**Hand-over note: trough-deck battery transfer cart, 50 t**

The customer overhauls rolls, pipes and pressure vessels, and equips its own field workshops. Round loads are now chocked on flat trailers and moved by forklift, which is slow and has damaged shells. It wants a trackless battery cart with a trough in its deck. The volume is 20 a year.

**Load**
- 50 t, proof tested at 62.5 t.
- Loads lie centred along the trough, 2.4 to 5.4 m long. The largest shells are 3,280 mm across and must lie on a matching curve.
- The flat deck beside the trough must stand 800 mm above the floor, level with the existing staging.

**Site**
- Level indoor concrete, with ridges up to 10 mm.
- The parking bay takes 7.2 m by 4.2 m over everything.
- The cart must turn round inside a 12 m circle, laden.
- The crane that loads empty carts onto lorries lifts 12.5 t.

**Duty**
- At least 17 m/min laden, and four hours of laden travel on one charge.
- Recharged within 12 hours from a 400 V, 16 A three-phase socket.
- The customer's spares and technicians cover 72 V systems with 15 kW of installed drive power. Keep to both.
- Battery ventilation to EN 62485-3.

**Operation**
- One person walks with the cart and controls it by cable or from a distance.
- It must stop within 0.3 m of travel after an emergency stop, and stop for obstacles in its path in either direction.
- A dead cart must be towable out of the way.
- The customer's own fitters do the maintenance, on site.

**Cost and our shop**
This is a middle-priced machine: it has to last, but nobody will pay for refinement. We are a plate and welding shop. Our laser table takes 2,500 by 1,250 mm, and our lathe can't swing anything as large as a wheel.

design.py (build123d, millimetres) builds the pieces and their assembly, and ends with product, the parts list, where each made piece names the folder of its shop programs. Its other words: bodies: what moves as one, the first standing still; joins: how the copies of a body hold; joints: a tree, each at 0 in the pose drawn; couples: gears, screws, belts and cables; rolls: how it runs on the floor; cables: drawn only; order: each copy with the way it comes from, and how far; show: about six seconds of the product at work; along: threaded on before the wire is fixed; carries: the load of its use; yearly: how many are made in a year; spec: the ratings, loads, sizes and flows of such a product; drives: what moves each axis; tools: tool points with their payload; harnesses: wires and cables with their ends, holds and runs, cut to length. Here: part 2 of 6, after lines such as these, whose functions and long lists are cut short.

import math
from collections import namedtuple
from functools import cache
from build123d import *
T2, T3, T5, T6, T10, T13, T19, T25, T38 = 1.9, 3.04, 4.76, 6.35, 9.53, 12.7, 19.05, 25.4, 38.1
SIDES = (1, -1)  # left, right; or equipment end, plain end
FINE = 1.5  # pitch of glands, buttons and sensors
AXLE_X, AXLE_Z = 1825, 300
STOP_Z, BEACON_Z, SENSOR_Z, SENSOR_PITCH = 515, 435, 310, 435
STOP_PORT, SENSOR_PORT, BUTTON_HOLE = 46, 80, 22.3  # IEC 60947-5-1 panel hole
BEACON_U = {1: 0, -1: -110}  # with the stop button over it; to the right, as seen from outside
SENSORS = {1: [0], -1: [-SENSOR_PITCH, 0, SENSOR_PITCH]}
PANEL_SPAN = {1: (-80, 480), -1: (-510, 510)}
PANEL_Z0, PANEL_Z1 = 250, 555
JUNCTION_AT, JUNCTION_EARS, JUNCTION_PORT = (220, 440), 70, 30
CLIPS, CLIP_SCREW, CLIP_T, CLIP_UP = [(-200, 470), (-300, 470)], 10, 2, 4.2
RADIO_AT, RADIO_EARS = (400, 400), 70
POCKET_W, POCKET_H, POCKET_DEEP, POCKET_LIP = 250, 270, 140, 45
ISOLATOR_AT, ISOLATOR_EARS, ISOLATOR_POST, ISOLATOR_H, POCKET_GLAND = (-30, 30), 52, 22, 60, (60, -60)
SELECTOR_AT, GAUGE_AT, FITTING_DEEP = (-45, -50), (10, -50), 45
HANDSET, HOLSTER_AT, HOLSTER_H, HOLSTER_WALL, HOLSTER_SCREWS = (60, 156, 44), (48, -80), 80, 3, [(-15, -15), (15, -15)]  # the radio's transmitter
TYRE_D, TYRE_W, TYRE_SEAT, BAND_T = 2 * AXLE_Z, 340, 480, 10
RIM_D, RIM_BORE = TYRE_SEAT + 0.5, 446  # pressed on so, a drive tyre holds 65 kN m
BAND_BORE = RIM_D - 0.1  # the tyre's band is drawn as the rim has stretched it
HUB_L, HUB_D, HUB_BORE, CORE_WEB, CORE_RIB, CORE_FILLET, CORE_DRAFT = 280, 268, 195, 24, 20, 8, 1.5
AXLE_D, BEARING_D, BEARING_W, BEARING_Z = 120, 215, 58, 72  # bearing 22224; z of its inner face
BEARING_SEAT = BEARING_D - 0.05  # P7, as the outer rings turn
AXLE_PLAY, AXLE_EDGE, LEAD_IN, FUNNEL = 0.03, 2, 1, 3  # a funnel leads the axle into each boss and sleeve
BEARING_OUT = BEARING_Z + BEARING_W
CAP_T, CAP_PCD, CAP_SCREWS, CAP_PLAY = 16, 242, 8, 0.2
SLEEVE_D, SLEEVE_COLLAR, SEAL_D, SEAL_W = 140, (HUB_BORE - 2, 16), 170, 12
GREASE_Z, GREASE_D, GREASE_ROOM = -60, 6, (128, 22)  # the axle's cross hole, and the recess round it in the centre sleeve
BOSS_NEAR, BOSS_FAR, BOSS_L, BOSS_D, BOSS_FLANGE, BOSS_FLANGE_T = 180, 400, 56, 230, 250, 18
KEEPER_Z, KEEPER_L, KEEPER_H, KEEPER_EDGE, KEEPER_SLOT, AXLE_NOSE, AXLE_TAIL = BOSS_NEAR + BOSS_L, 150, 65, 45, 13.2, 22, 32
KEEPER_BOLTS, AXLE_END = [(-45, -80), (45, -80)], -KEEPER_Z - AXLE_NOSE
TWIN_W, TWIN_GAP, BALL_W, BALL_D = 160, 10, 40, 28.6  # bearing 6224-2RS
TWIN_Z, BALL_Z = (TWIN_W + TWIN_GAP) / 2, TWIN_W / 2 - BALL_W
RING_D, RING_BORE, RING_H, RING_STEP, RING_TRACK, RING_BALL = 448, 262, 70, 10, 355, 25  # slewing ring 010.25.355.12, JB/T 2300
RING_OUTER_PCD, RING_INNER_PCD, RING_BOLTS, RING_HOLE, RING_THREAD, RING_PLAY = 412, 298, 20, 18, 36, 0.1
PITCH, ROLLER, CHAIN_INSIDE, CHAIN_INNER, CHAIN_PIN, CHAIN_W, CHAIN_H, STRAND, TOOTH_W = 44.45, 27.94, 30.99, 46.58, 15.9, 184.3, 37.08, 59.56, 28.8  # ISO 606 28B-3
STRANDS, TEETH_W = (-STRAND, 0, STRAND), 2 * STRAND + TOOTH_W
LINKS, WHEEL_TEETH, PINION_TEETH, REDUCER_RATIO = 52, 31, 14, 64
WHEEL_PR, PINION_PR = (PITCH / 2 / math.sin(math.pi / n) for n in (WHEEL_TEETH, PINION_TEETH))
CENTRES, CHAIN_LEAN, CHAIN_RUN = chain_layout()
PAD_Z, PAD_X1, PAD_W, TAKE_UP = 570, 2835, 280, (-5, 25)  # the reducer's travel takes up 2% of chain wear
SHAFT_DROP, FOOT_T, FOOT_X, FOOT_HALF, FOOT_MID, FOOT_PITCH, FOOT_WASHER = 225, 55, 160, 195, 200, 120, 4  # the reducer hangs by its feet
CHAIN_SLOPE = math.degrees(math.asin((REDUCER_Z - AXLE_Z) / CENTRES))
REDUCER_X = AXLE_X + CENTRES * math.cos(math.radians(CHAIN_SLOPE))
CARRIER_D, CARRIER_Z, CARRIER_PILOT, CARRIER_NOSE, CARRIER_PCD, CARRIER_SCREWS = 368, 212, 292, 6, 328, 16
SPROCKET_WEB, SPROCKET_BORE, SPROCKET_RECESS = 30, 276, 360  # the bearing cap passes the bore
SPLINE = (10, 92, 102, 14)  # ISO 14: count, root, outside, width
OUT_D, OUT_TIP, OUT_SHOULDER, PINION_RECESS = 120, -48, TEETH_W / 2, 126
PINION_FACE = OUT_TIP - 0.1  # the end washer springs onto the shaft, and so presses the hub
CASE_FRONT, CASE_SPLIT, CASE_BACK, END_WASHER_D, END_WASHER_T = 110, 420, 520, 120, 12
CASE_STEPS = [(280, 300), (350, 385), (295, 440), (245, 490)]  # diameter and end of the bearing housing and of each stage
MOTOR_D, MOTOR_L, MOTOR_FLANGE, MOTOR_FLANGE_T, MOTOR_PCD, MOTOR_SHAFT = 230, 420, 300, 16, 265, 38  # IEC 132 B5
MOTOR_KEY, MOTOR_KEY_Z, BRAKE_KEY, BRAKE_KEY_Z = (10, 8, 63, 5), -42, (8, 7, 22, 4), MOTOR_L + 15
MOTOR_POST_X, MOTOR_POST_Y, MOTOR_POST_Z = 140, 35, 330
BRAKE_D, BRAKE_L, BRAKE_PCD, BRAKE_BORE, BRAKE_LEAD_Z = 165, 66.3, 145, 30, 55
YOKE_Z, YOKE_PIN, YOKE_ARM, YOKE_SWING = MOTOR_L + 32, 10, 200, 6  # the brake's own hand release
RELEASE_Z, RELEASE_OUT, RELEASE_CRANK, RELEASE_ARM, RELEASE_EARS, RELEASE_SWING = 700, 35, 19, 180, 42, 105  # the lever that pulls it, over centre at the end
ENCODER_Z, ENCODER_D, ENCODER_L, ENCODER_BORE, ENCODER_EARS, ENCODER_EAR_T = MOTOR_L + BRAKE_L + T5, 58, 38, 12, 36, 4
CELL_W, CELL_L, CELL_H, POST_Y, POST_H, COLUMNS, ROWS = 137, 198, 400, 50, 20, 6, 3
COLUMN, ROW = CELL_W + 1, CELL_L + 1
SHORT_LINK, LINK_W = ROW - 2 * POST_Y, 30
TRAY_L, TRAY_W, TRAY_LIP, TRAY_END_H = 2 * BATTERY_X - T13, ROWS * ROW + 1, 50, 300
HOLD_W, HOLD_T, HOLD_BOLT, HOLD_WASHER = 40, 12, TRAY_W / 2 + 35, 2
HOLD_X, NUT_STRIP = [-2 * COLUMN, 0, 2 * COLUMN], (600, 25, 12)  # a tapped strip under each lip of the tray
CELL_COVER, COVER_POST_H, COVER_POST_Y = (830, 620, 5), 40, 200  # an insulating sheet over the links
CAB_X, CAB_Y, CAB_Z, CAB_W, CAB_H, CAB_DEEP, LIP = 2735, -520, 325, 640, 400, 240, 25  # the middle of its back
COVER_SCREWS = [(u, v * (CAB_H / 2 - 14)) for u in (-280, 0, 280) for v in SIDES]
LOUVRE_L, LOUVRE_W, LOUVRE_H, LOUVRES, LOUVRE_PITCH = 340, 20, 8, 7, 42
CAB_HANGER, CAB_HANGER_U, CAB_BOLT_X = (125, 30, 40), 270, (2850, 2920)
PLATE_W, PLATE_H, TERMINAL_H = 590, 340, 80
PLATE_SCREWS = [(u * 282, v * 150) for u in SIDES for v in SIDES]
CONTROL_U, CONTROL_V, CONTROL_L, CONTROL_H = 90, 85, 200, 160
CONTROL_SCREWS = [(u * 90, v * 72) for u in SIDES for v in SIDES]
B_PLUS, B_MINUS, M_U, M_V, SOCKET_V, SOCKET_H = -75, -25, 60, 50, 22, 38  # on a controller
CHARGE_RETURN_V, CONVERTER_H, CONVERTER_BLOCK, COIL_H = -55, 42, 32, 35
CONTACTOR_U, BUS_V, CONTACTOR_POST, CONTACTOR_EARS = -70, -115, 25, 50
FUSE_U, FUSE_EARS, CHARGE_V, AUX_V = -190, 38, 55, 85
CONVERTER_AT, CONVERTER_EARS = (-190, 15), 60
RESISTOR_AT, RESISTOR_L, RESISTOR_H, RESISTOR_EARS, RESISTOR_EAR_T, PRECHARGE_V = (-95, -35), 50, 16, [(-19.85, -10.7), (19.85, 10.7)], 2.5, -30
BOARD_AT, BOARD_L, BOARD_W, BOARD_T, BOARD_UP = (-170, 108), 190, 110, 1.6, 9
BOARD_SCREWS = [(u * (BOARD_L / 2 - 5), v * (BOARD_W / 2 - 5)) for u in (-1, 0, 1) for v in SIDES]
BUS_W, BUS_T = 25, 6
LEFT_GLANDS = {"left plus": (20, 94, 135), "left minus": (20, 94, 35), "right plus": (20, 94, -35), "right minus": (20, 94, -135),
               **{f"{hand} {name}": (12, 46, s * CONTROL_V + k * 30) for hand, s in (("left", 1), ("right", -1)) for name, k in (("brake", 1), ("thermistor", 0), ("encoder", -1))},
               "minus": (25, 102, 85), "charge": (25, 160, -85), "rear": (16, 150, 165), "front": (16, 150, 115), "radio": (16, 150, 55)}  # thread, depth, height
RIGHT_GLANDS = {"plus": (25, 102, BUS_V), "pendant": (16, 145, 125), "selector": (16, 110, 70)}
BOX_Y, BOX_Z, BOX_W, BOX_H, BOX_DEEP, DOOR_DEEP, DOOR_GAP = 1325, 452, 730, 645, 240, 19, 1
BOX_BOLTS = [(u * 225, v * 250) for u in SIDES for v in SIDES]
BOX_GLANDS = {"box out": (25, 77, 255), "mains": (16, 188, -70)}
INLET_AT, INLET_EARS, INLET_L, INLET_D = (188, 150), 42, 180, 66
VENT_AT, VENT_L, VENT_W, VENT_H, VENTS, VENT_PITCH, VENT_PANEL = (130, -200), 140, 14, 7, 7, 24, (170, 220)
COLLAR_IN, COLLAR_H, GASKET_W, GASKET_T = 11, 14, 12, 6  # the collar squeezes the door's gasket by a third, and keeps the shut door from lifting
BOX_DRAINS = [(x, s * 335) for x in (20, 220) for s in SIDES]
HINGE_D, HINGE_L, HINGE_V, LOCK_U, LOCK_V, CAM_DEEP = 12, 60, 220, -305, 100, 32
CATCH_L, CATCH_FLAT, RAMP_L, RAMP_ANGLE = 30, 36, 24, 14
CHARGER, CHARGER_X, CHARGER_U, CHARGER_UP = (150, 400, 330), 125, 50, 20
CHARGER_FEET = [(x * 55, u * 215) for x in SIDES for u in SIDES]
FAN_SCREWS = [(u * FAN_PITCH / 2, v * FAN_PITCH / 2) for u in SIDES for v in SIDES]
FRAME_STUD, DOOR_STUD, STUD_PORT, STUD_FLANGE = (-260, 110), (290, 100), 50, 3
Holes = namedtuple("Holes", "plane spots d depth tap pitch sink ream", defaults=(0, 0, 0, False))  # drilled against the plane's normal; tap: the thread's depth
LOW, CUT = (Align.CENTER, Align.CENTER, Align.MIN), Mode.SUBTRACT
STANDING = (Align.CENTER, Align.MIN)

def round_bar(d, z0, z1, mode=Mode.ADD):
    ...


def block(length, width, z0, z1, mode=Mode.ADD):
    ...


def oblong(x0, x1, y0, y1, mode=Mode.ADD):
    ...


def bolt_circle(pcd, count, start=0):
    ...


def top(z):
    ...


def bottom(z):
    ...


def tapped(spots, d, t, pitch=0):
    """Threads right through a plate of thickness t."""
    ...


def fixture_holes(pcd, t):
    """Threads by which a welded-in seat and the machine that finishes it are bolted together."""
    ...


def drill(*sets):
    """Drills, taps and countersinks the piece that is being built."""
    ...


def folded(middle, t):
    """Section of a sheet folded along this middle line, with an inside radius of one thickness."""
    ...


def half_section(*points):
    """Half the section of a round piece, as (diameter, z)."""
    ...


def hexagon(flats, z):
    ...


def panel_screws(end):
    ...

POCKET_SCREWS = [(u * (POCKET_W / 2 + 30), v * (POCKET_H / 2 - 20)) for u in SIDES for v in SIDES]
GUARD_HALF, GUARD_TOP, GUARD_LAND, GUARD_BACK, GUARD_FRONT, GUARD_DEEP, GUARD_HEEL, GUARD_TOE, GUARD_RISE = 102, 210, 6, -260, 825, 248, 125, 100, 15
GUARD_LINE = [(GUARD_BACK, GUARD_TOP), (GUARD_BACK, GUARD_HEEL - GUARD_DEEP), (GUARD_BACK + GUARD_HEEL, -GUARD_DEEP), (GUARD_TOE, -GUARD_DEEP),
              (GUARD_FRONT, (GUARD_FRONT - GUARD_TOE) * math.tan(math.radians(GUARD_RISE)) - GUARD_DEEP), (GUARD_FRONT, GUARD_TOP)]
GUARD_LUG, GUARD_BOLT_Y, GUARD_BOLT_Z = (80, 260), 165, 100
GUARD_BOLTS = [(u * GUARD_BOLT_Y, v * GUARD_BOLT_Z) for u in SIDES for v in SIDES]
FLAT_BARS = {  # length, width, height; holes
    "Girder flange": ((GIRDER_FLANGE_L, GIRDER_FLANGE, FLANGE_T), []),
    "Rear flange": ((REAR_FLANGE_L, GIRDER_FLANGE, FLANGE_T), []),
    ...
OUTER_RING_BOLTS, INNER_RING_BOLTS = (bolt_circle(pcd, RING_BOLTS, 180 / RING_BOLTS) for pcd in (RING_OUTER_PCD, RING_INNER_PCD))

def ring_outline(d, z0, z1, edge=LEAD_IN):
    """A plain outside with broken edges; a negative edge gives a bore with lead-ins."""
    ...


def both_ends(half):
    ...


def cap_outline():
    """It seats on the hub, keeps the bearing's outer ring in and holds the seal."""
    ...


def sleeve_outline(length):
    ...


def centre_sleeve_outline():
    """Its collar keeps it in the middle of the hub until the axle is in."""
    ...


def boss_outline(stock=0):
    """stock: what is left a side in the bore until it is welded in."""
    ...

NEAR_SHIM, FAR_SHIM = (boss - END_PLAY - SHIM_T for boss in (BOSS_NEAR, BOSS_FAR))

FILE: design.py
TURNED = {  # outside and bore, each as (diameter, z) with z rising
    "Bearing cap": cap_outline(),
    "Boss": boss_outline(),
    "Centre sleeve": centre_sleeve_outline(),
    "Short sleeve": sleeve_outline(NEAR_SHIM - BEARING_OUT),
    "Long sleeve": sleeve_outline(FAR_SHIM - BEARING_OUT),
    "Twin sleeve": sleeve_outline(2 * BALL_Z),
    "Gap ring": sleeve_outline(TWIN_GAP),
    "Fork sleeve": sleeve_outline(NEAR_SHIM - TWIN_Z - TWIN_W / 2),
    "End washer": (ring_outline(END_WASHER_D, 0, END_WASHER_T), [(21, 0), (21, END_WASHER_T)]),
}
CAP_BOLTS, CARRIER_BOLTS = bolt_circle(CAP_PCD, CAP_SCREWS, 22.5), bolt_circle(CARRIER_PCD, CARRIER_SCREWS)
ROUND_PIECES = {  # outline; holes
    "Bearing cap": ("Bearing cap", [Holes(top(CAP_T), CAP_BOLTS, 13.5, CAP_T + 2)]),
    "Centre sleeve": ("Centre sleeve", [Holes(Plane.YZ.offset(SLEEVE_D / 2), [(0, s * GREASE_Z) for s in SIDES], GREASE_D, 9)]),
    "Keeper boss": ("Boss", [fixture_holes(BOSS_D - 35, BOSS_L), Holes(top(BOSS_L), KEEPER_BOLTS, 16, 34, 27)]),
    "Axle boss": ("Boss", [fixture_holes(BOSS_D - 35, BOSS_L)]),
    **{name: (name, []) for name in ("Twin hub", "Short sleeve", "Long sleeve", "Twin sleeve", "Gap ring", "Fork sleeve", "End washer")},
}


@cache
def make_round_piece(name):
    outline, holes = ROUND_PIECES[name]
    outside, bore = TURNED[outline]
    with BuildPart() as piece:
        revolve(half_section(*outside, *reversed(bore)), Axis.Z)
        drill(*holes)
    return piece.part


# A core's width; its hub's length; z of the bearings' shoulders; its inboard end's diameter and z; its ribs a side; the circle of the holes by which it is held for machining
Core = namedtuple("Core", "width hub_l bearing_z end ribs fixture")
CORES = {"Drive core": Core(TYRE_W, HUB_L, BEARING_Z, (CARRIER_D, CARRIER_Z), 8, 408), "Twin core": Core(TWIN_W, TWIN_W, BALL_Z, (HUB_D, TWIN_W / 2), 0, 360)}
CORE_HOLES = {name: [fixture_holes(core.fixture, CORE_WEB)._replace(plane=top(CORE_WEB / 2))] for name, core in CORES.items()}
CORE_HOLES["Drive core"] += [*(Holes(face, CAP_BOLTS, 12, 36, 30) for face in (top(HUB_L / 2), bottom(-HUB_L / 2))),
                             Holes(top(CARRIER_Z), CARRIER_BOLTS, 16, 37, 30)]  # the chain wheel's sixteen screws hold 43 kN m on this face


def drafted(d, z, to):
    """Diameter, nearer the parting, of a boss that is d across at z."""
    return d + 2 * (z - to) * math.tan(math.radians(CORE_DRAFT))


def rim_outline(width):
    return both_ends([(RIM_D, width / 2 - 6), (RIM_D - 0.25, width / 2)])  # a taper leads the tyre on


@cache
def core_blank(name):
    """Rim, web, ribs and a solid hub."""
    core, web, face = CORES[name], CORE_WEB / 2, CORES[name].hub_l / 2
    pocket = [(RIM_BORE, core.width / 2), (drafted(RIM_BORE, web, core.width / 2), web), (drafted(HUB_D, face, web), web)]
    inboard = outboard = [*pocket, (HUB_D, face), (0, face)]
    if core.end[1] > face:  # the hub flares out to carry the chain wheel
        inboard = [*pocket, (drafted(HUB_D, face, BEARING_Z), BEARING_Z), (drafted(*core.end, face), face), core.end, (0, CARRIER_Z)]
    with BuildPart() as blank:
        revolve(half_section(*rim_outline(core.width), *inboard, *[(d, -z) for d, z in reversed(outboard)]), Axis.Z)
        fillet(blank.edges().filter_by(GeomType.CIRCLE).filter_by_position(Axis.Z, -web - 1, web + 1), CORE_FILLET)
        for side in SIDES if core.ribs else ():
            with BuildSketch():
                with PolarLocations((HUB_D + RIM_BORE) / 4, core.ribs, side * 90 / core.ribs):
                    Rectangle((RIM_BORE - HUB_D) / 2 + CORE_FILLET, CORE_RIB)
            extrude(amount=side * (face - CORE_FILLET), taper=CORE_DRAFT)
            fillet(blank.edges(Select.NEW), CORE_FILLET / 2)
    return blank.part


@cache
def make_wheel_core(name):
    core, blank = CORES[name], core_blank(name)
    face = core.hub_l / 2
    with BuildPart() as wheel:
        add(blank)
        revolve(half_section(*both_ends([(HUB_BORE, core.bearing_z), (BEARING_SEAT, core.bearing_z), *ring_outline(BEARING_SEAT, 0, face, -LEAD_IN)[2:], (0, face)])), Axis.Z, mode=CUT)
        if core.end[1] > face:
            round_bar(CARRIER_PILOT, face, CARRIER_Z, CUT)  # room for the bearing cap, and the chain wheel's pilot
        drill(*CORE_HOLES[name])
    return wheel.part


AXLE_HOLES = {  # reached through the side plate's hole: a thread for a puller, which in a drive axle takes the grease nipple
    BOSS_NEAR: [Holes(bottom(AXLE_END), [(0, 0)], 20, 40, 30, FINE)],
    BOSS_FAR: [Holes(bottom(AXLE_END), [(0, 0)], 20, GREASE_Z + GREASE_D - AXLE_END, 30, FINE), Holes(Plane.YZ.offset(AXLE_D / 2 + 1), [(0, GREASE_Z)], GREASE_D, AXLE_D / 2 - 4)]}


@cache
def make_axle(inner_boss):
    with BuildPart() as axle:
        round_bar(AXLE_D - AXLE_PLAY, AXLE_END, inner_boss + AXLE_TAIL)
        chamfer(axle.edges().filter_by(GeomType.CIRCLE), AXLE_EDGE)
        with Locations((0, -KEEPER_EDGE - AXLE_D / 2)):
            block(AXLE_D, AXLE_D, -KEEPER_Z - (T13 + KEEPER_SLOT) / 2, -KEEPER_Z + (KEEPER_SLOT - T13) / 2, CUT)
        drill(*AXLE_HOLES[inner_boss])
    return axle.part


@cache
def make_keeper_plate():
    with BuildPart() as plate:
        with BuildSketch():
            with Locations((0, -KEEPER_EDGE - KEEPER_H / 2)):
                RectangleRounded(KEEPER_L, KEEPER_H, 6)
            with Locations(*KEEPER_BOLTS):
                Circle(17.5 / 2, mode=CUT)
        extrude(amount=T13)
    return plate.part


@cache
def make_guard_wall(side):
    """Outboard (1), its notch passes the sprocket carrier from below; inboard (-1), its notches pass the axle's sleeve and the reducer's shaft."""
    notches = [(0, CARRIER_D + 16)] if side == 1 else [(0, SLEEVE_D + 16), (REDUCER_X - AXLE_X + sum(TAKE_UP) / 2, OUT_D + TAKE_UP[1] - TAKE_UP[0] + 10)]
    with BuildPart() as wall:
        with BuildSketch():
            Polygon(*GUARD_LINE, align=None)
            offset(amount=GUARD_LAND, kind=Kind.INTERSECTION)
            for x, width in notches:
                with Locations((x, GUARD_TOP + x * math.tan(math.radians(CHAIN_SLOPE)))):
                    SlotCenterToCenter(2 * GUARD_TOP, width, rotation=90, mode=CUT)
        extrude(amount=T3)
    return wall.part


@cache
def make_guard_floor():
    with BuildPart() as floor:
        extrude(folded(GUARD_LINE, T3), GUARD_HALF, both=True)
        with BuildSketch(Plane.XZ.offset(GUARD_DEEP)):
            Circle(5)  # drain
        extrude(amount=T3, both=True, mode=CUT)
    return floor.part


@cache
def make_guard_lug():
    """x runs out from the chain's plane."""
    width, height = GUARD_LUG
    with BuildPart() as lug:
        with BuildSketch() as outline:
            oblong(GUARD_HALF + T3, GUARD_HALF + T3 + width, -height / 2, height / 2)
            fillet(outline.vertices().group_by(Axis.X)[-1], 10)
            with Locations(*GUARD_BOLTS[:2]):
                Circle(5, mode=CUT)
        extrude(amount=T5)
    return lug.part


BRAKE_SCREWS = bolt_circle(BRAKE_PCD, 3, 90)
ENCODER_PLATE_HOLES = [tapped([(0, s * ENCODER_EARS) for s in SIDES], 4, T5)]


@cache
def make_encoder_plate():
    with BuildPart() as plate:
        with BuildSketch():
            Circle(BRAKE_D / 2 + 3)
            Circle(10, mode=CUT)
            with Locations(*BRAKE_SCREWS):
                Circle(4.25, mode=CUT)
        extrude(amount=T5)
        drill(*ENCODER_PLATE_HOLES)
    return plate.part


# ================================================================ battery trays and copper
TRAY_LINE = [(s * y, z) for s, way in ((-1, 1), (1, -1)) for y, z in
             [((TRAY_W + T5) / 2 + TRAY_LIP, CELL_H + T5 / 2), ((TRAY_W + T5) / 2, CELL_H + T5 / 2), ((TRAY_W + T5) / 2, T5 / 2)][::way]]
FLAT_BARS["Nut strip"] = (NUT_STRIP, [tapped([(x, 0) for x in HOLD_X], 8, NUT_STRIP[2])])
FLAT_BARS["Hold-down bar"] = ((2 * HOLD_BOLT + 30, HOLD_W, HOLD_T), [Holes(top(HOLD_T), [(s * HOLD_BOLT, 0) for s in SIDES], 10, HOLD_T + 2),
                                                                     tapped([(s * COVER_POST_Y, 0) for s in SIDES], 6, HOLD_T)])
COVER_POSTS = [(x, s * COVER_POST_Y) for x in HOLD_X for s in SIDES]


@cache
def make_battery_tray():
    with BuildPart() as tray:
        extrude(folded(TRAY_LINE, T5), TRAY_L / 2, both=True)
        with BuildSketch(Plane.XZ):
            with GridLocations(ROW, 4 * COLUMN, 2, 2):
                Circle(10)  # drains
        extrude(amount=-T5, mode=CUT)
        with BuildSketch(Plane.XZ.offset(-CELL_H)):
            with Locations(*[(s * HOLD_BOLT, x) for s in SIDES for x in HOLD_X]):
                Circle(5)
        extrude(amount=-T5, mode=CUT)
    return tray.part


@cache
def make_tray_end():
    with BuildPart() as plate:
        with BuildSketch() as outline:
            Rectangle(TRAY_W, TRAY_END_H, align=STANDING)
            chamfer(outline.vertices().group_by(Axis.Y)[0], 10)
        extrude(amount=T5)
    return plate.part


@cache
def make_cell_link(centres):
    with BuildPart() as link:
        with BuildSketch():
            SlotCenterToCenter(centres, LINK_W)
            with GridLocations(centres, 0, 2, 1):
                Circle(5.5, mode=CUT)
        extrude(amount=T5)
    return link.part


@cache
def make_cell_cover():
    length, width, t = CELL_COVER
    with BuildPart() as cover:
        with BuildSketch():
            RectangleRounded(length, width, 20)
            with Locations(*COVER_POSTS):
                Circle(4, mode=CUT)
            with GridLocations(COLUMN, ROW, COLUMNS, ROWS):
                Circle(5, mode=CUT)  # lets the gas out over each valve
        extrude(amount=t)
    return cover.part


PLUS_BAR_HOLES = [tapped([(0, PRECHARGE_V)], 4, T5)]


@cache
def make_plus_bar():
    """About the point between the two controllers' plus terminals."""
    reach = CONTACTOR_U + CONTACTOR_POST - CONTROL_U - B_PLUS
    with BuildPart() as bar:
        with BuildSketch() as outline:
            oblong(-BUS_W / 2, BUS_W / 2, BUS_V - BUS_W / 2, CONTROL_V + 15)
            oblong(reach - 15, 0, BUS_V - BUS_W / 2, BUS_V + BUS_W / 2)
            fillet(outline.vertices(), 5)
            with Locations((0, CONTROL_V), (0, -CONTROL_V), (reach, BUS_V)):
                Circle(4.5, mode=CUT)
        extrude(amount=T5)
        drill(*PLUS_BAR_HOLES)
    return bar.part


def bus_bar(centres, *holes):
    return (centres + 30, BUS_W, BUS_T), [Holes(top(BUS_T), [(s * centres / 2, 0) for s in SIDES], 9, BUS_T + 2), *holes]


FEED_L = CONTACTOR_U - CONTACTOR_POST - FUSE_U
FLAT_BARS["Feed bar"] = bus_bar(FEED_L)
FLAT_BARS["Minus bar"] = bus_bar(2 * CONTROL_V, tapped([(0, 0)], 4, BUS_T), tapped([(CHARGE_RETURN_V, 0)], 6, BUS_T))  # the converter's and the charger's return


# ================================================================ cabinet, charger box and panels
def tub_line(height, deep):
    """Back, roof, floor and two lips; x from the back's outside."""
    y, x = (height - T2) / 2, deep - T2 / 2
    return [(x, height / 2 - LIP), (x, y), (T2 / 2, y), (T2 / 2, -y), (x, -y), (x, LIP - height / 2)]


CLINCH_HOLE = 6.4  # for M5 self-clinching nuts


@cache
def make_cabinet_body():
    with BuildPart() as body:
        extrude(folded(tub_line(CAB_H, CAB_DEEP), T2), CAB_W / 2 - T5, both=True)
        for x, spots in ((0, PLATE_SCREWS), (CAB_DEEP - T2, COVER_SCREWS)):
            with BuildSketch(Plane.YZ.offset(x)):
                with Locations(*[(v, u) for u, v in spots]):
                    Circle(CLINCH_HOLE / 2)
            extrude(amount=T2, mode=CUT)
        with BuildSketch(Plane.XZ.offset(-CAB_H / 2)):
            with Locations(*[(x - CAB_X, s * CAB_HANGER_U) for x in CAB_BOLT_X for s in SIDES]):
                Circle(5.5)
        extrude(amount=T2, mode=CUT)
    return body.part


def gland_holes(glands):
    return [tapped([(x, v) for size, x, v in glands.values() if size == d], d, T5, FINE) for d in sorted({g[0] for g in glands.values()})]


GLAND_PLATE_HOLES = {1: gland_holes(LEFT_GLANDS), -1: gland_holes(RIGHT_GLANDS)}
BOX_SIDE_HOLES = {1: [], -1: [*gland_holes(BOX_GLANDS), tapped([(INLET_AT[0] + s * INLET_EARS, INLET_AT[1]) for s in SIDES], 4, T5),
                              tapped([(VENT_AT[0] + u, VENT_AT[1] + v) for u, v in FAN_SCREWS], 4, T5)]}


@cache
def make_gland_plate(side):
    with BuildPart() as plate:
        with BuildSketch():
            RectangleRounded(CAB_DEEP, CAB_H, 2 * T2, align=(Align.MIN, Align.CENTER))
        extrude(amount=T5)
        drill(*GLAND_PLATE_HOLES[side])
    return plate.part


COVER_HOLE = 5.5
LOUVRED = {  # blank; a louvre's length, width and height; their count and pitch; screws
    "Louvred cover": ((CAB_W, CAB_H), (LOUVRE_L, LOUVRE_W, LOUVRE_H), (LOUVRES, LOUVRE_PITCH), COVER_SCREWS),
    "Vent panel": (VENT_PANEL, (VENT_L, VENT_W, VENT_H), (VENTS, VENT_PITCH), [])}


@cache
def make_louvred(name):
    blank, (length, width, height), (count, pitch), screws = LOUVRED[name]
    with BuildPart() as hood:
        with BuildSketch(Plane.YZ):
            Polygon((-width / 2, 0), (width / 2, 0), (-width / 2, height), align=None)
        extrude(amount=length / 2, both=True)
        with BuildSketch(Plane.XZ):
            Trapezoid(length, 2 * height, 45, align=STANDING)
        extrude(amount=width, both=True, mode=Mode.INTERSECT)
    with BuildPart() as cover:
        with BuildSketch():
            Rectangle(*blank)
            if screws:
                with Locations(*screws):
                    Circle(COVER_HOLE / 2, mode=CUT)
        extrude(amount=T2)
        for z, mode in ((T2, Mode.ADD), (0, CUT)):
            with Locations((0, 0, z)), GridLocations(0, pitch, 1, count):
                add(hood.part, mode=mode)
    return cover.part


def shifted(at, spots):
    return [(at[0] + u, at[1] + v) for u, v in spots]


def ears(at, reach):
    return shifted(at, [(reach, 0), (-reach, 0)])


GEAR_SCREWS = [*(p for s in SIDES for p in shifted((CONTROL_U, s * CONTROL_V), CONTROL_SCREWS)), *ears((CONTACTOR_U, BUS_V), CONTACTOR_EARS),
               *ears((FUSE_U, BUS_V + 35), FUSE_EARS), *ears(CONVERTER_AT, CONVERTER_EARS)]
EAR_T = 6  # the feet of the bought switchgear
MOUNTING_PLATE_HOLES = [tapped(GEAR_SCREWS, 5, T6), tapped(shifted(BOARD_AT, BOARD_SCREWS) + shifted(RESISTOR_AT, RESISTOR_EARS), 3, T6), Holes(top(T6), PLATE_SCREWS, 5.5, T6 + 2)]


@cache
def make_mounting_plate():
    with BuildPart() as plate:  # also spreads the controllers' heat
        with BuildSketch():
            RectangleRounded(PLATE_W, PLATE_H, 6)
        extrude(amount=T6)
        drill(*MOUNTING_PLATE_HOLES)
    return plate.part


@cache
def make_relay_board():
    with BuildPart() as board:
        with BuildSketch():
            Rectangle(BOARD_L, BOARD_W)
            with Locations(*BOARD_SCREWS):
                Circle(1.6, mode=CUT)
        extrude(amount=BOARD_T)
    return board.part


@cache
def make_box_body():
    with BuildPart() as body:
        extrude(folded(tub_line(BOX_H, BOX_DEEP), T2), BOX_W / 2 - T5, both=True)
        with BuildSketch(Plane.YZ):
            with Locations(*[(v, u) for u, v in BOX_BOLTS]):
                Circle(5.5)
            with Locations((FRAME_STUD[1], -FRAME_STUD[0])):
                Circle(STUD_PORT / 2)
        extrude(amount=T2, mode=CUT)
        with BuildSketch(Plane.XZ.offset(BOX_H / 2)):
            with Locations(*[(CHARGER_X + x, -CHARGER_U - u) for x, u in CHARGER_FEET]):
                Circle(CLINCH_HOLE / 2)
            with Locations(*BOX_DRAINS):
                Circle(4)
        extrude(amount=-T2, mode=CUT)
    return body.part


@cache
def make_box_side(side):
    with BuildPart() as plate:
        with BuildSketch():
            RectangleRounded(BOX_DEEP, BOX_H, 2 * T2, align=(Align.MIN, Align.CENTER))
            with Locations(VENT_AT):
                with GridLocations(0, VENT_PITCH, 1, VENTS):
                    SlotOverall(VENT_L, VENT_W, mode=CUT)
        extrude(amount=T5)
        drill(*BOX_SIDE_HOLES[side])
    return plate.part


DOOR_RELIEF, LOCK_HOLE = 6, 19.2  # the flanges stop this far short of the corners


def door_line(size):
    half = (size - T2) / 2
    return [(-half, -DOOR_DEEP), (-half, -T2 / 2), (half, -T2 / 2), (half, -DOOR_DEEP)]


@cache
def make_box_door():
    """A pan whose outer face is z = 0."""
    with BuildPart() as door:
        extrude(Plane.XZ * folded(door_line(BOX_W), T2), BOX_H / 2 - DOOR_RELIEF, both=True)
        extrude(Plane.YZ * folded(door_line(BOX_H), T2), BOX_W / 2 - DOOR_RELIEF, both=True)
        with Locations((LOCK_U, LOCK_V)):
            round_bar(LOCK_HOLE, -T2, 0, CUT)
    return door.part


@cache
def make_box_lip():
    with BuildPart() as lip:
        block(LIP - T5, BOX_H - 2 * LIP, 0, T2)
    return lip.part


COLLAR_U, COLLAR_V = BOX_W / 2 - COLLAR_IN, BOX_H / 2 - COLLAR_IN
COLLAR_LINE = [(-COLLAR_U - T2 / 2, COLLAR_V), (COLLAR_U, COLLAR_V), (COLLAR_U, T2 / 2 - COLLAR_V)]
CATCH_LINE = [(CATCH_FLAT / 2, 0), (-CATCH_FLAT / 2, 0), (-CATCH_FLAT / 2 - RAMP_L, RAMP_L * math.tan(math.radians(RAMP_ANGLE)))]


@cache
def make_door_collar():
    """One of two halves."""
    with BuildPart() as collar:
        extrude(folded(COLLAR_LINE, T2), COLLAR_H / 2, both=True)
    return collar.part


@cache
def make_lock_catch():
    """The cam rides up its ramp and draws the door onto the gasket."""
    with BuildPart() as catch:
        extrude(folded(CATCH_LINE, T3), CATCH_L / 2, both=True)
    return catch.part


POCKET_LINE = [(s * u, v) for s, way in ((-1, 1), (1, -1)) for u, v in
               [(POCKET_W / 2 + POCKET_LIP, T5 / 2), (POCKET_W / 2, T5 / 2), (POCKET_W / 2, POCKET_DEEP - T5 / 2)][::way]]
POCKET_BACK = Plane((0, POCKET_DEEP - T5, 0), (1, 0, 0), (0, -1, 0))  # the face seen through the window
POCKET_HOLES = [h._replace(plane=POCKET_BACK) for h in (Holes(top(T5), ears(ISOLATOR_AT, ISOLATOR_EARS), 5.5, T5 + 2), tapped([POCKET_GLAND], 16, T5, FINE))]
HOLSTER_PLANE = Plane(((T5 - POCKET_W) / 2, *HOLSTER_AT), (0, 1, 0), (1, 0, 0))  # on the side wall, at the transmitter's foot
POCKET_HOLES += [tapped(HOLSTER_SCREWS, 4, T5)._replace(plane=HOLSTER_PLANE)]


@cache
def make_window_pocket():
    with BuildPart() as pocket:
        extrude(folded(POCKET_LINE, T5), POCKET_H / 2, both=True)
        with BuildSketch(Plane.XZ):
            with Locations(*POCKET_SCREWS):
                Circle(3)
        extrude(amount=-T5, mode=CUT)
        with BuildSketch(POCKET_BACK):
            with Locations(ISOLATOR_AT):
                Circle(16)
            with Locations(SELECTOR_AT, GAUGE_AT):
                Circle(BUTTON_HOLE / 2)
        extrude(amount=-T5, mode=CUT)
        drill(*POCKET_HOLES)
    return pocket.part


PANEL_EARS = {-1: ears(JUNCTION_AT, JUNCTION_EARS), 1: [*ears(JUNCTION_AT, JUNCTION_EARS), *shifted(RADIO_AT, [(0, RADIO_EARS), (0, -RADIO_EARS)])]}
PANEL_HOLES = {1: [tapped(PANEL_EARS[1], 4, T5)], -1: [tapped(PANEL_EARS[-1] + shifted((0, CLIP_SCREW), CLIPS), 4, T5)]}


@cache
def make_fitting_panel(end):
    """Behind an end plate, it carries stop button, sensors and junction box."""
    with BuildPart() as panel:
        with BuildSketch() as outline:
            oblong(*PANEL_SPAN[end], PANEL_Z0, PANEL_Z1)
            fillet(outline.vertices(), 8)
            for spots, d in (([(BEACON_U[end], z) for z in (STOP_Z, BEACON_Z)], BUTTON_HOLE), ([(u, SENSOR_Z) for u in SENSORS[end]], 30.5), (panel_screws(end), 6)):
                with Locations(*spots):
                    Circle(d / 2, mode=CUT)
        extrude(amount=T5)
        drill(*PANEL_HOLES[end])
    return panel.part


# ================================================================ bought: running gear
@cache
def make_tyre_tread(width):
    seat, half = BAND_BORE + 2 * BAND_T, width / 2
    with BuildPart() as tread:
        revolve(half_section((seat, -half), (TYRE_D, 10 - half), (TYRE_D, half - 10), (seat, half)), Axis.Z)
        fillet(tread.edges().filter_by(GeomType.CIRCLE).group_by(SortBy.RADIUS)[-1], 8)
    return tread.part


@cache
def make_tyre_band(width):
    with BuildPart() as band:
        revolve(half_section((BAND_BORE + 2 * BAND_T, width / 2), (BAND_BORE + 2 * BAND_T, -width / 2), *ring_outline(BAND_BORE, -width / 2, width / 2, -3)), Axis.Z)
    return band.part


RACE_R = 97  # the spherical raceway


@cache
def make_bearing_outer():
    with BuildPart() as ring:
        Cylinder(BEARING_D / 2, BEARING_W)
        chamfer(ring.edges().filter_by(GeomType.CIRCLE), 2)
        Sphere(RACE_R, mode=CUT)
    return ring.part


@cache
def make_bearing_inner():
    with BuildPart() as ring:
        Sphere(RACE_R - 0.04)  # the two rows of rollers
        Cylinder(RACE_R, BEARING_W - 8, mode=Mode.INTERSECT)
        Cylinder(RACE_R + 1, 4, mode=CUT)
        Cylinder(73, BEARING_W)
        revolve(half_section((0, -BEARING_W / 2), *ring_outline(AXLE_D, -BEARING_W / 2, BEARING_W / 2, -2), (0, BEARING_W / 2)), Axis.Z, mode=CUT)
    return ring.part


BALL_TRACK, BALL_LAND = (AXLE_D + BEARING_D) / 2, 151


@cache
def make_ball_outer():
    with BuildPart() as ring:
        Cylinder(BEARING_D / 2, BALL_W)
        chamfer(ring.edges().filter_by(GeomType.CIRCLE), 2)
        for z0, z1 in ((-BALL_W / 2, 1 - BALL_W / 2), (3 - BALL_W / 2, BALL_W / 2 - 3), (BALL_W / 2 - 1, BALL_W / 2)):  # leaves the two seals
            round_bar(2 * BALL_TRACK - BALL_LAND, z0, z1, CUT)
        Cylinder(BALL_LAND / 2 + 0.05, BALL_W, mode=CUT)
        Torus(BALL_TRACK / 2, BALL_D / 2 + 0.05, mode=CUT)
    return ring.part


@cache
def make_ball_inner():
    with BuildPart() as ring:
        revolve(half_section((BALL_LAND, BALL_W / 2), (BALL_LAND, -BALL_W / 2), *ring_outline(AXLE_D, -BALL_W / 2, BALL_W / 2, -2)), Axis.Z)
        Torus(BALL_TRACK / 2, BALL_D / 2)  # the balls
    return ring.part


@cache
def make_lip_seal():
    with BuildPart() as seal:
        revolve(half_section((SEAL_D, 0), (SEAL_D, SEAL_W), (SLEEVE_D + 3, SEAL_W), (SLEEVE_D, 4), (SLEEVE_D, 3), (SLEEVE_D + 7, 2), (SLEEVE_D + 8, 9), (SEAL_D - 6, 9), (SEAL_D - 6, 0)), Axis.Z)
    return seal.part


@cache
def make_slewing_outer():
    with BuildPart() as ring:
        round_bar(RING_D, RING_STEP, RING_H)
        chamfer(ring.edges().filter_by(GeomType.CIRCLE), 1.5)
        round_bar(RING_TRACK + 0.1, RING_STEP, RING_H, CUT)
        with Locations((0, 0, RING_H / 2)):
            Torus(RING_TRACK / 2, RING_BALL / 2 + 0.05, mode=CUT)
        with Locations(*OUTER_RING_BOLTS):
            round_bar(RING_HOLE, 0, RING_H, CUT)
    return ring.part


@cache
def make_slewing_inner():
    with BuildPart() as ring:
        round_bar(RING_TRACK, 0, RING_H - RING_STEP)
        round_bar(RING_BORE, 0, RING_H, CUT)
        chamfer(ring.edges().filter_by(GeomType.CIRCLE), 1.5)
        with Locations((0, 0, RING_H / 2)):
            Torus(RING_TRACK / 2, RING_BALL / 2)  # the balls
        with Locations(*INNER_RING_BOLTS):
            round_bar(16, 0, RING_THREAD, CUT)
    return ring.part


def sprocket_teeth(teeth):
    """Three rows of teeth to ISO 606, with a gap on +x."""
    pitch_r, seat, flank = PITCH / 2 / math.sin(math.pi / teeth), 0.505 * ROLLER + 0.2, 0.12 * ROLLER * (teeth + 2)
    tip_r, half = pitch_r + 0.35 * ROLLER, 60 - 45 / teeth
    way = Vector(-1, 0).rotate(Axis.Z, -half)
    root = Vector(pitch_r - ROLLER / 2, 0)
    end, centre = (root + Vector(seat, 0) + way * reach for reach in (seat, seat + flank))
    middle, tip = (centre - way.rotate(Axis.Z, math.degrees(k * ROLLER / flank)) * flank for k in (0.5, 1))
    with BuildSketch() as gap:
        with BuildLine():
            ThreePointArc(end, middle, tip)
            mirror(about=Plane.XZ)
            ThreePointArc(end, root, (end.X, -end.Y))
            Polyline(tip, (tip_r + 10, 0), (tip.X, -tip.Y))
        make_face()
    with BuildPart() as plate:
        shroud = round(PITCH / math.tan(math.pi / teeth) - CHAIN_H - 5)
        row = both_ends([(2 * tip_r, TOOTH_W / 2 - 4), (2 * tip_r - PITCH, TOOTH_W / 2), (shroud, TOOTH_W / 2)])
        revolve(half_section((0, -TEETH_W / 2), *[(d, z + strand) for strand in STRANDS for d, z in row][1:-1], (0, TEETH_W / 2)), Axis.Z)
        with BuildSketch():
            with PolarLocations(0, teeth):
                add(gap.sketch)
        extrude(amount=TEETH_W, both=True, mode=CUT)
    return plate.part


def hub_keyway(d, key, z0, z1):
    width, height, _, sunk = key
    with Locations((0, d / 2 - sunk + 0.3)):
        block(width, 2 * height, z0, z1, CUT)


def key_seat(d, key, z):
    """Where a key lies in its shaft."""
    return Plane((0, d / 2 - key[3], z), (0, 0, 1), (0, 1, 0)).location


@cache
def make_key(key):
    with BuildPart() as piece:
        with BuildSketch():
            SlotOverall(key[2], key[0])
        extrude(amount=key[1])
    return piece.part


@cache
def make_chain_wheel():
    teeth, face = sprocket_teeth(WHEEL_TEETH), -TEETH_W / 2
    with BuildPart() as wheel:
        round_bar(CARRIER_PILOT - 0.1, face - CARRIER_NOSE, face)
        chamfer(wheel.edges().sort_by(Axis.Z)[0], LEAD_IN)
        add(teeth)
        round_bar(SPROCKET_BORE, face - CARRIER_NOSE, -face, CUT)
        round_bar(SPROCKET_RECESS, face + SPROCKET_WEB, -face, CUT)
        with Locations(*CARRIER_BOLTS):
            round_bar(17.5, face, face + SPROCKET_WEB, CUT)
    return wheel.part


def spline(z, play=0):
    count, root, outside, width = SPLINE
    with BuildSketch(top(z)) as section:
        with PolarLocations(root / 2, count):
            Rectangle(outside - root + 2, width - play / 2)
        Circle((root - play) / 2)
        Circle((outside - play) / 2, mode=Mode.INTERSECT)
    return section.sketch


@cache
def make_chain_pinion():
    teeth = sprocket_teeth(PINION_TEETH)
    with BuildPart() as pinion:
        add(teeth)
        round_bar(PINION_RECESS, -TEETH_W / 2, PINION_FACE, CUT)
        extrude(spline(PINION_FACE), OUT_SHOULDER - PINION_FACE, mode=CUT)
    return pinion.part


def chain_pins():
    """Clockwise from the top of the chain wheel; the pinion is on +x."""
    wrap, pins = PINION_TEETH * (0.5 - CHAIN_LEAN / 180), []
    for k in range(LINKS):
        if k < CHAIN_RUN:
            pins.append(Vector(k * PITCH, WHEEL_PR).rotate(Axis.Z, -CHAIN_LEAN))
        elif k < CHAIN_RUN + wrap:
            pins.append(Vector(CENTRES, 0) + Vector(0, PINION_PR).rotate(Axis.Z, -CHAIN_LEAN - (k - CHAIN_RUN) * 360 / PINION_TEETH))
        elif k < 2 * CHAIN_RUN + wrap:
            pins.append(Vector((2 * CHAIN_RUN + wrap - k) * PITCH, -WHEEL_PR).rotate(Axis.Z, CHAIN_LEAN))
        else:
            pins.append(Vector(0, WHEEL_PR).rotate(Axis.Z, (LINKS - k) * 360 / WHEEL_TEETH - CHAIN_LEAN))
    return pins


@cache
def make_chain():
    pins = chain_pins()
    links = [Location((p + q) / 2, math.degrees(math.atan2(q.Y - p.Y, q.X - p.X))) for p, q in zip(pins, pins[1:] + pins[:1])]
    inner, outer = (CHAIN_INNER - CHAIN_INSIDE) / 2, (STRAND - CHAIN_INNER) / 2 - 0.2
    plates = [(0, inner, [strand + s * (CHAIN_INSIDE + inner) / 2 for strand in STRANDS for s in SIDES]),  # first link, thickness, middle planes
              (1, 2 * outer, [s * STRAND / 2 for s in SIDES]), (1, outer, [s * (3 * STRAND - outer) / 2 for s in SIDES])]
    with BuildPart() as chain:
        for first, t, planes in plates:
            with BuildSketch(*[top(z - t / 2) for z in planes]):
                with Locations(*links[first::2]):
                    SlotCenterToCenter(PITCH, CHAIN_H)
            extrude(amount=t)
        with Locations(*[pin + Vector(0, 0, strand) for pin in pins for strand in STRANDS]):
            Cylinder(ROLLER / 2, CHAIN_INSIDE)
        with Locations(*pins):
            Cylinder(CHAIN_PIN / 2, CHAIN_W)
    return chain.part


FLANGE_BOLTS = bolt_circle(MOTOR_PCD, 4, 45)
FOOT_BOLTS = [(x * FOOT_X, FOOT_MID + z * FOOT_PITCH / 2) for x in SIDES for z in SIDES]


@cache
def make_reducer_case():
    """z runs from the chain's plane toward the motor; the feet are up."""
    feet, (housing, housing_end) = Plane.XZ.offset(-SHAFT_DROP), CASE_STEPS[0]
    with BuildPart() as case:
        with BuildSketch(top(CASE_FRONT + 30)):
            Polygon((-housing / 2 + 10, 0), (housing / 2 - 10, 0), (FOOT_X, SHAFT_DROP - 10), (-FOOT_X, SHAFT_DROP - 10), align=None)
        extrude(amount=FOOT_PITCH)
        with BuildSketch(feet):
            with Locations(*[(s * FOOT_X, FOOT_MID) for s in SIDES]):
                RectangleRounded(2 * (FOOT_HALF - FOOT_X), 2 * (FOOT_MID - CASE_FRONT), 12)
        extrude(amount=FOOT_T)
        with BuildSketch(feet):
            with Locations(*FOOT_BOLTS):
                Circle(12)
        extrude(amount=FOOT_T - 3, mode=CUT)
        for (d, z1), z0 in zip(CASE_STEPS, [CASE_FRONT] + [z for _, z in CASE_STEPS]):
            round_bar(d, z0, z1)
        round_bar(MOTOR_FLANGE, CASE_STEPS[-1][1], CASE_BACK)
        round_bar(220, CASE_FRONT + 25, CASE_SPLIT - 10, CUT)  # room for the bearings and the gears
        round_bar(290, housing_end + 10, housing_end + 70, CUT)
        round_bar(OUT_D + 0.1, CASE_FRONT, CASE_FRONT + 25, CUT)
        round_bar(75.1, CASE_FRONT, CASE_BACK, CUT)
        round_bar(115.1, CASE_BACK - 45.1, CASE_BACK - 24.9, CUT)
        round_bar(MOTOR_D, CASE_BACK - 5, CASE_BACK, CUT)
        with Locations(*FLANGE_BOLTS):
            round_bar(12, CASE_BACK - 26, CASE_BACK, CUT)
        extrude(Plane.XZ * Pos(0, FOOT_MID) * hexagon(22, housing / 2 - 5), 15)  # oil drain plug
    return case.part


@cache
def make_reducer_output():
    with BuildPart() as shaft:
        round_bar(SPLINE[2], OUT_TIP, OUT_SHOULDER)
        chamfer(shaft.edges().sort_by(Axis.Z)[0], FUNNEL)
        extrude(spline(OUT_TIP, 0.08), OUT_SHOULDER - OUT_TIP, mode=Mode.INTERSECT)
        round_bar(OUT_D, OUT_SHOULDER, CASE_STEPS[0][1] + 20)
        round_bar(200, CASE_FRONT + 25.1, CASE_FRONT + 70)  # its outer bearing
        round_bar(210, CASE_STEPS[0][1] + 20, CASE_STEPS[0][1] + 60)  # the last stage's planet carrier
        round_bar(75, OUT_SHOULDER, CASE_SPLIT)
        round_bar(20, OUT_TIP, OUT_TIP + 42, CUT)
    return shaft.part


@cache
def make_reducer_input():
    """The motor's flange is at z = 0."""
    with BuildPart() as sleeve:
        round_bar(75, CASE_SPLIT - CASE_BACK + 0.1, -6)
        round_bar(115, -45, -25)  # its bearing
        round_bar(MOTOR_SHAFT, -82, 0, CUT)
        hub_keyway(MOTOR_SHAFT, MOTOR_KEY, -82, 0)
    return sleeve.part


MOTOR_POSTS = [Plane((MOTOR_POST_X, s * MOTOR_POST_Y, MOTOR_POST_Z), (0, 0, 1), (1, 0, 0)).location for s in SIDES]

@cache
def make_motor_stator():
    with BuildPart() as stator:
        round_bar(MOTOR_D, -4, MOTOR_L)
        chamfer(stator.edges().filter_by(GeomType.CIRCLE), 1)
        round_bar(MOTOR_FLANGE, 0, MOTOR_FLANGE_T)
        round_bar(MOTOR_D + 4, MOTOR_L - 60, MOTOR_L - 20)  # band over the brushes
        with Locations((MOTOR_D / 2 - 5, 0)):
            block(40, 120, MOTOR_POST_Z - 25, MOTOR_POST_Z + 25)
        with Locations(*MOTOR_POSTS):
            round_bar(25, -12, 0)
            round_bar(8, -20, 0, CUT)
        round_bar(142, 30, MOTOR_L - 30, CUT)
        round_bar(45.1, -4, MOTOR_L, CUT)
        with Locations(*FLANGE_BOLTS):
            round_bar(14.5, 0, MOTOR_FLANGE_T, CUT)
        with Locations(*BRAKE_SCREWS):
            round_bar(8, MOTOR_L - 24, MOTOR_L, CUT)
    return stator.part


@cache
def make_motor_rotor():
    keys = [key_seat(d, key, z) * make_key(key) for d, key, z in ((MOTOR_SHAFT, MOTOR_KEY, MOTOR_KEY_Z), (BRAKE_BORE, BRAKE_KEY, BRAKE_KEY_Z))]
    with BuildPart() as rotor:
        round_bar(MOTOR_SHAFT, -80, 0)
        round_bar(45, 0, MOTOR_L)
        round_bar(140, 30.1, 300)  # armature
        round_bar(100, 300, MOTOR_L - 30.1)  # commutator
        round_bar(BRAKE_BORE, MOTOR_L, MOTOR_L + 32)
        round_bar(ENCODER_BORE, MOTOR_L, ENCODER_Z + 25)
        chamfer([rotor.edges().sort_by(Axis.Z)[k] for k in (0, -1)], LEAD_IN)
        add(keys, mode=CUT)
    return rotor.part


@cache
def make_brake_body():
    with BuildPart() as body:
        round_bar(BRAKE_D, 21.3, BRAKE_L)
        chamfer(body.edges().sort_by(Axis.Z)[-1], 1.5)
        round_bar(BRAKE_D - 1, 11.3, 21.3)  # armature plate, lifted
        with Locations(*BRAKE_SCREWS):
            round_bar(13, 0, 12)
            round_bar(8.4, 0, BRAKE_L, CUT)
        round_bar(49, 0, 30.3, CUT)
        round_bar(40, 0, BRAKE_L, CUT)
        with Locations(*yoke_pivots(YOKE_Z - MOTOR_L)):
            round_bar(YOKE_PIN + 0.1, -10, 0, CUT)
    return body.part


def yoke_pivots(z):
    return [Plane((s * BRAKE_D / 2, 0, z), (0, 1, 0), (s, 0, 0)).location for s in SIDES]


@cache
def make_brake_yoke():
    """About its pivots, which lie on x; its arm stands on +y."""
    inside, outside = BRAKE_D / 2 + 3, BRAKE_D / 2 + 9
    with BuildPart() as yoke:
        with BuildSketch():
            Circle(outside)
            Rectangle(12, YOKE_ARM + 10, align=STANDING)
            Circle(inside, mode=CUT)
            oblong(-outside, outside, -outside, -YOKE_PIN, CUT)
            with Locations((0, YOKE_ARM)):
                Circle(1.6, mode=CUT)  # for the wire
        extrude(amount=7, both=True)
        with Locations(*yoke_pivots(0)):
            round_bar(YOKE_PIN, -9.9, 6)
    return yoke.part


@cache
def make_release_base():
    """About the lever's pivot, z; it is screwed on at x = -RELEASE_OUT."""
    with BuildPart() as base:
        with BuildSketch(Plane.YZ.offset(-RELEASE_OUT)):
            oblong(-42, 18, -RELEASE_EARS - 13, RELEASE_EARS + 13)
            oblong(-34, 8, -10, 10, CUT)
            with GridLocations(0, 2 * RELEASE_EARS, 1, 2):
                Circle(4.5, mode=CUT)
        extrude(amount=EAR_T)
        with BuildSketch(top(14.1), top(-19.1)):
            oblong(-RELEASE_OUT, 0, -16, 16)
            Circle(16)
            Circle(5.05, mode=CUT)
        extrude(amount=5)
    return base.part


@cache
def make_release_lever():
    with BuildPart() as lever:
        with BuildSketch():
            SlotCenterPoint((25, 0), (0, 0), 20)
            SlotCenterPoint((0, -RELEASE_CRANK / 2), (0, 0), 18)
        extrude(amount=14, both=True)
        round_bar(10, -19, 19)
        block(80, 80, -9, 9, CUT)  # the wire swings through the pivot's axis
        with Locations((0, -RELEASE_CRANK)):
            round_bar(8, -9, 9)
        with Locations(Plane.YZ.location):
            round_bar(18, 50, RELEASE_ARM)
    return lever.part


@cache
def make_brake_disc():
    with BuildPart() as disc:
        round_bar(130, 0.1, 11.1)
        round_bar(48, 0.1, 30)
        round_bar(BRAKE_BORE, 0, 30, CUT)
        hub_keyway(BRAKE_BORE, BRAKE_KEY, 0, 30)
    return disc.part


@cache
def make_encoder_body():
    with BuildPart() as body:
        with BuildSketch():
            SlotCenterToCenter(2 * ENCODER_EARS, 14, rotation=90)
            with GridLocations(0, 2 * ENCODER_EARS, 1, 2):
                Circle(2.25, mode=CUT)
        extrude(amount=ENCODER_EAR_T)
        round_bar(ENCODER_D, 0, ENCODER_L)
        with Locations(Plane.YZ.location * Pos(0, 24)):
            round_bar(12, 0, ENCODER_D / 2 + 12)  # M12 socket
        round_bar(24.1, 0, 30, CUT)
    return body.part


@cache
def make_encoder_hub():
    with BuildPart() as hub:
        round_bar(24, 0.5, 29.9)
        round_bar(ENCODER_BORE, 0, 26, CUT)
    return hub.part


# ================================================================ bought: electrics
def terminals(spots, d, z0, z1):
    """Posts with a female thread."""
    with Locations(*spots):
        round_bar(2.5 * d, z0, z1)
        round_bar(d, z1 - 22, z1, CUT)


def foot(spots, length, width, screw=5):
    block(length, width, 0, EAR_T)
    with Locations(*spots):
        round_bar(screw + 0.5, 0, EAR_T, CUT)


def mini_fit_socket(place, columns):
    with Locations(place):
        block(4.2 * columns + 1.6, 10, -10, 0, CUT)  # Molex Mini-Fit Jr, two rows


CONTROL_SOCKETS = {name: (Plane((end * CONTROL_L / 2, v, SOCKET_H), (0, 1, 0), (end, 0, 0)).location, columns)
                   for name, end, v, columns in (("command", -1, SOCKET_V, 8), ("brake", 1, SOCKET_V, 1), ("thermistor", 1, 0, 3), ("encoder", 1, -SOCKET_V, 2))}
CELL_POSTS = [(0, s * POST_Y) for s in SIDES]
CONTROL_POSTS = [(B_PLUS, 0), (B_MINUS, 0), (M_U, M_V), (M_U, -M_V)]
CONTACTOR_POSTS, ISOLATOR_POSTS = ears((0, 0), CONTACTOR_POST), [(0, s * ISOLATOR_POST) for s in SIDES]
FUSE_POSTS = [(0, 0), (0, CHARGE_V)]
JUNCTION_PORTS = [(u * JUNCTION_PORT, v * 15) for u in (-1, 0, 1) for v in SIDES]


@cache
def make_cell():
    with BuildPart() as cell:
        block(CELL_W, CELL_L, 0, CELL_H)
        chamfer(cell.edges().group_by(Axis.Z)[0], 5)
        round_bar(30, CELL_H, CELL_H + 12)  # valve
        terminals(CELL_POSTS, 10, CELL_H, CELL_H + POST_H)
    return cell.part


@cache
def make_battery_fuse():
    with BuildPart() as fuse:
        block(SHORT_LINK + 26, 26, 0, T5)
        block(56, 38, -10, 22)
        with GridLocations(SHORT_LINK, 0, 2, 1):
            round_bar(11, 0, T5, CUT)
    return fuse.part


@cache
def make_motor_controller():
    with BuildPart() as unit:
        block(CONTROL_L, CONTROL_H - 32, EAR_T, TERMINAL_H - 12)
        chamfer(unit.edges().group_by(Axis.Z)[-1], 3)
        foot(CONTROL_SCREWS, CONTROL_L, CONTROL_H)
        terminals(CONTROL_POSTS, 8, TERMINAL_H - 12, TERMINAL_H)
        for place, columns in CONTROL_SOCKETS.values():
            mini_fit_socket(place, columns)
    return unit.part


@cache
def make_contactor():
    with BuildPart() as unit:
        block(80, 56, EAR_T, TERMINAL_H - 10)
        fillet(unit.edges().filter_by(Axis.Z), 8)
        foot(ears((0, 0), CONTACTOR_EARS), 2 * CONTACTOR_EARS + 14, 40)
        terminals(CONTACTOR_POSTS, 8, TERMINAL_H - 10, TERMINAL_H)
    return unit.part


@cache
def make_fuse_box():
    with BuildPart() as unit:  # about its feed terminal
        with Locations((0, 35)):
            block(56, 120, EAR_T, TERMINAL_H - 10)
            foot(ears((0, 0), FUSE_EARS), 2 * FUSE_EARS + 14, 30)
        terminals(FUSE_POSTS, 8, TERMINAL_H - 10, TERMINAL_H)
    return unit.part


@cache
def make_converter():
    with BuildPart() as unit:
        block(104, 60, 0, 30)
        foot(ears((0, 0), CONVERTER_EARS), 2 * CONVERTER_EARS + 12, 40)
        with Locations(*ears((0, 0), CONVERTER_BLOCK)):
            block(18, 36, 30, CONVERTER_H)  # terminal blocks, each with two terminals to a pole
    return unit.part


@cache
def make_precharge_resistor():
    with BuildPart() as unit:
        block(RESISTOR_L, 29, 0, RESISTOR_EAR_T)
        block(RESISTOR_L, 14, 0, RESISTOR_H)
        with Locations(*RESISTOR_EARS):
            round_bar(3.2, 0, RESISTOR_EAR_T, CUT)
    return unit.part


@cache
def make_terminal_boot():
    """It grips a post whose top is z = 0, and hoods the lug that leaves along +x."""
    with BuildPart() as boot:
        round_bar(31, -8, 22)
        with Locations((25, 0)):
            block(50, 26, -8, 22)
        fillet(boot.edges().group_by(Axis.Z)[-1], 2)
        round_bar(23.6, -8, 20, CUT)
        with Locations((25, 0)):
            block(50, 22, -6, 20, CUT)
    return boot.part


@cache
def make_panel_fitting(key):
    """The selector, with its key, or the charge gauge."""
    with BuildPart() as unit:
        round_bar(29.5, 0, 12)
        chamfer(unit.edges().sort_by(Axis.Z)[-1], 1.5)
        round_bar(22, -16, 0)
        round_bar(20, -FITTING_DEEP, -16)
        block(2.5, 22, 12, 36) if key else block(20, 11, 11.5, 12, CUT)
    return unit.part


@cache
def make_transmitter():
    width, height, deep = HANDSET
    with BuildPart() as unit:
        with BuildSketch():
            RectangleRounded(width, height, 10, align=STANDING)
        extrude(amount=deep)
        with Locations((0, HOLSTER_H + 26)), GridLocations(24, 16, 2, 3):
            round_bar(13, deep, deep + 2)
        with Locations((0, height - 14)):
            round_bar(20, deep, deep + 6)  # its stop button
    return unit.part


@cache
def make_holster():
    width, _, deep = HANDSET
    with BuildPart() as holster:
        with Locations((0, (HOLSTER_H - HOLSTER_WALL) / 2)):
            block(width + 1 + 2 * HOLSTER_WALL, HOLSTER_H + HOLSTER_WALL, 0, deep + 1 + 2 * HOLSTER_WALL)
        foot(HOLSTER_SCREWS, 50, 50, 4)
        with Locations((0, HOLSTER_H / 2)):
            block(width + 1, HOLSTER_H, HOLSTER_WALL, HOLSTER_WALL + deep + 1, CUT)
    return holster.part
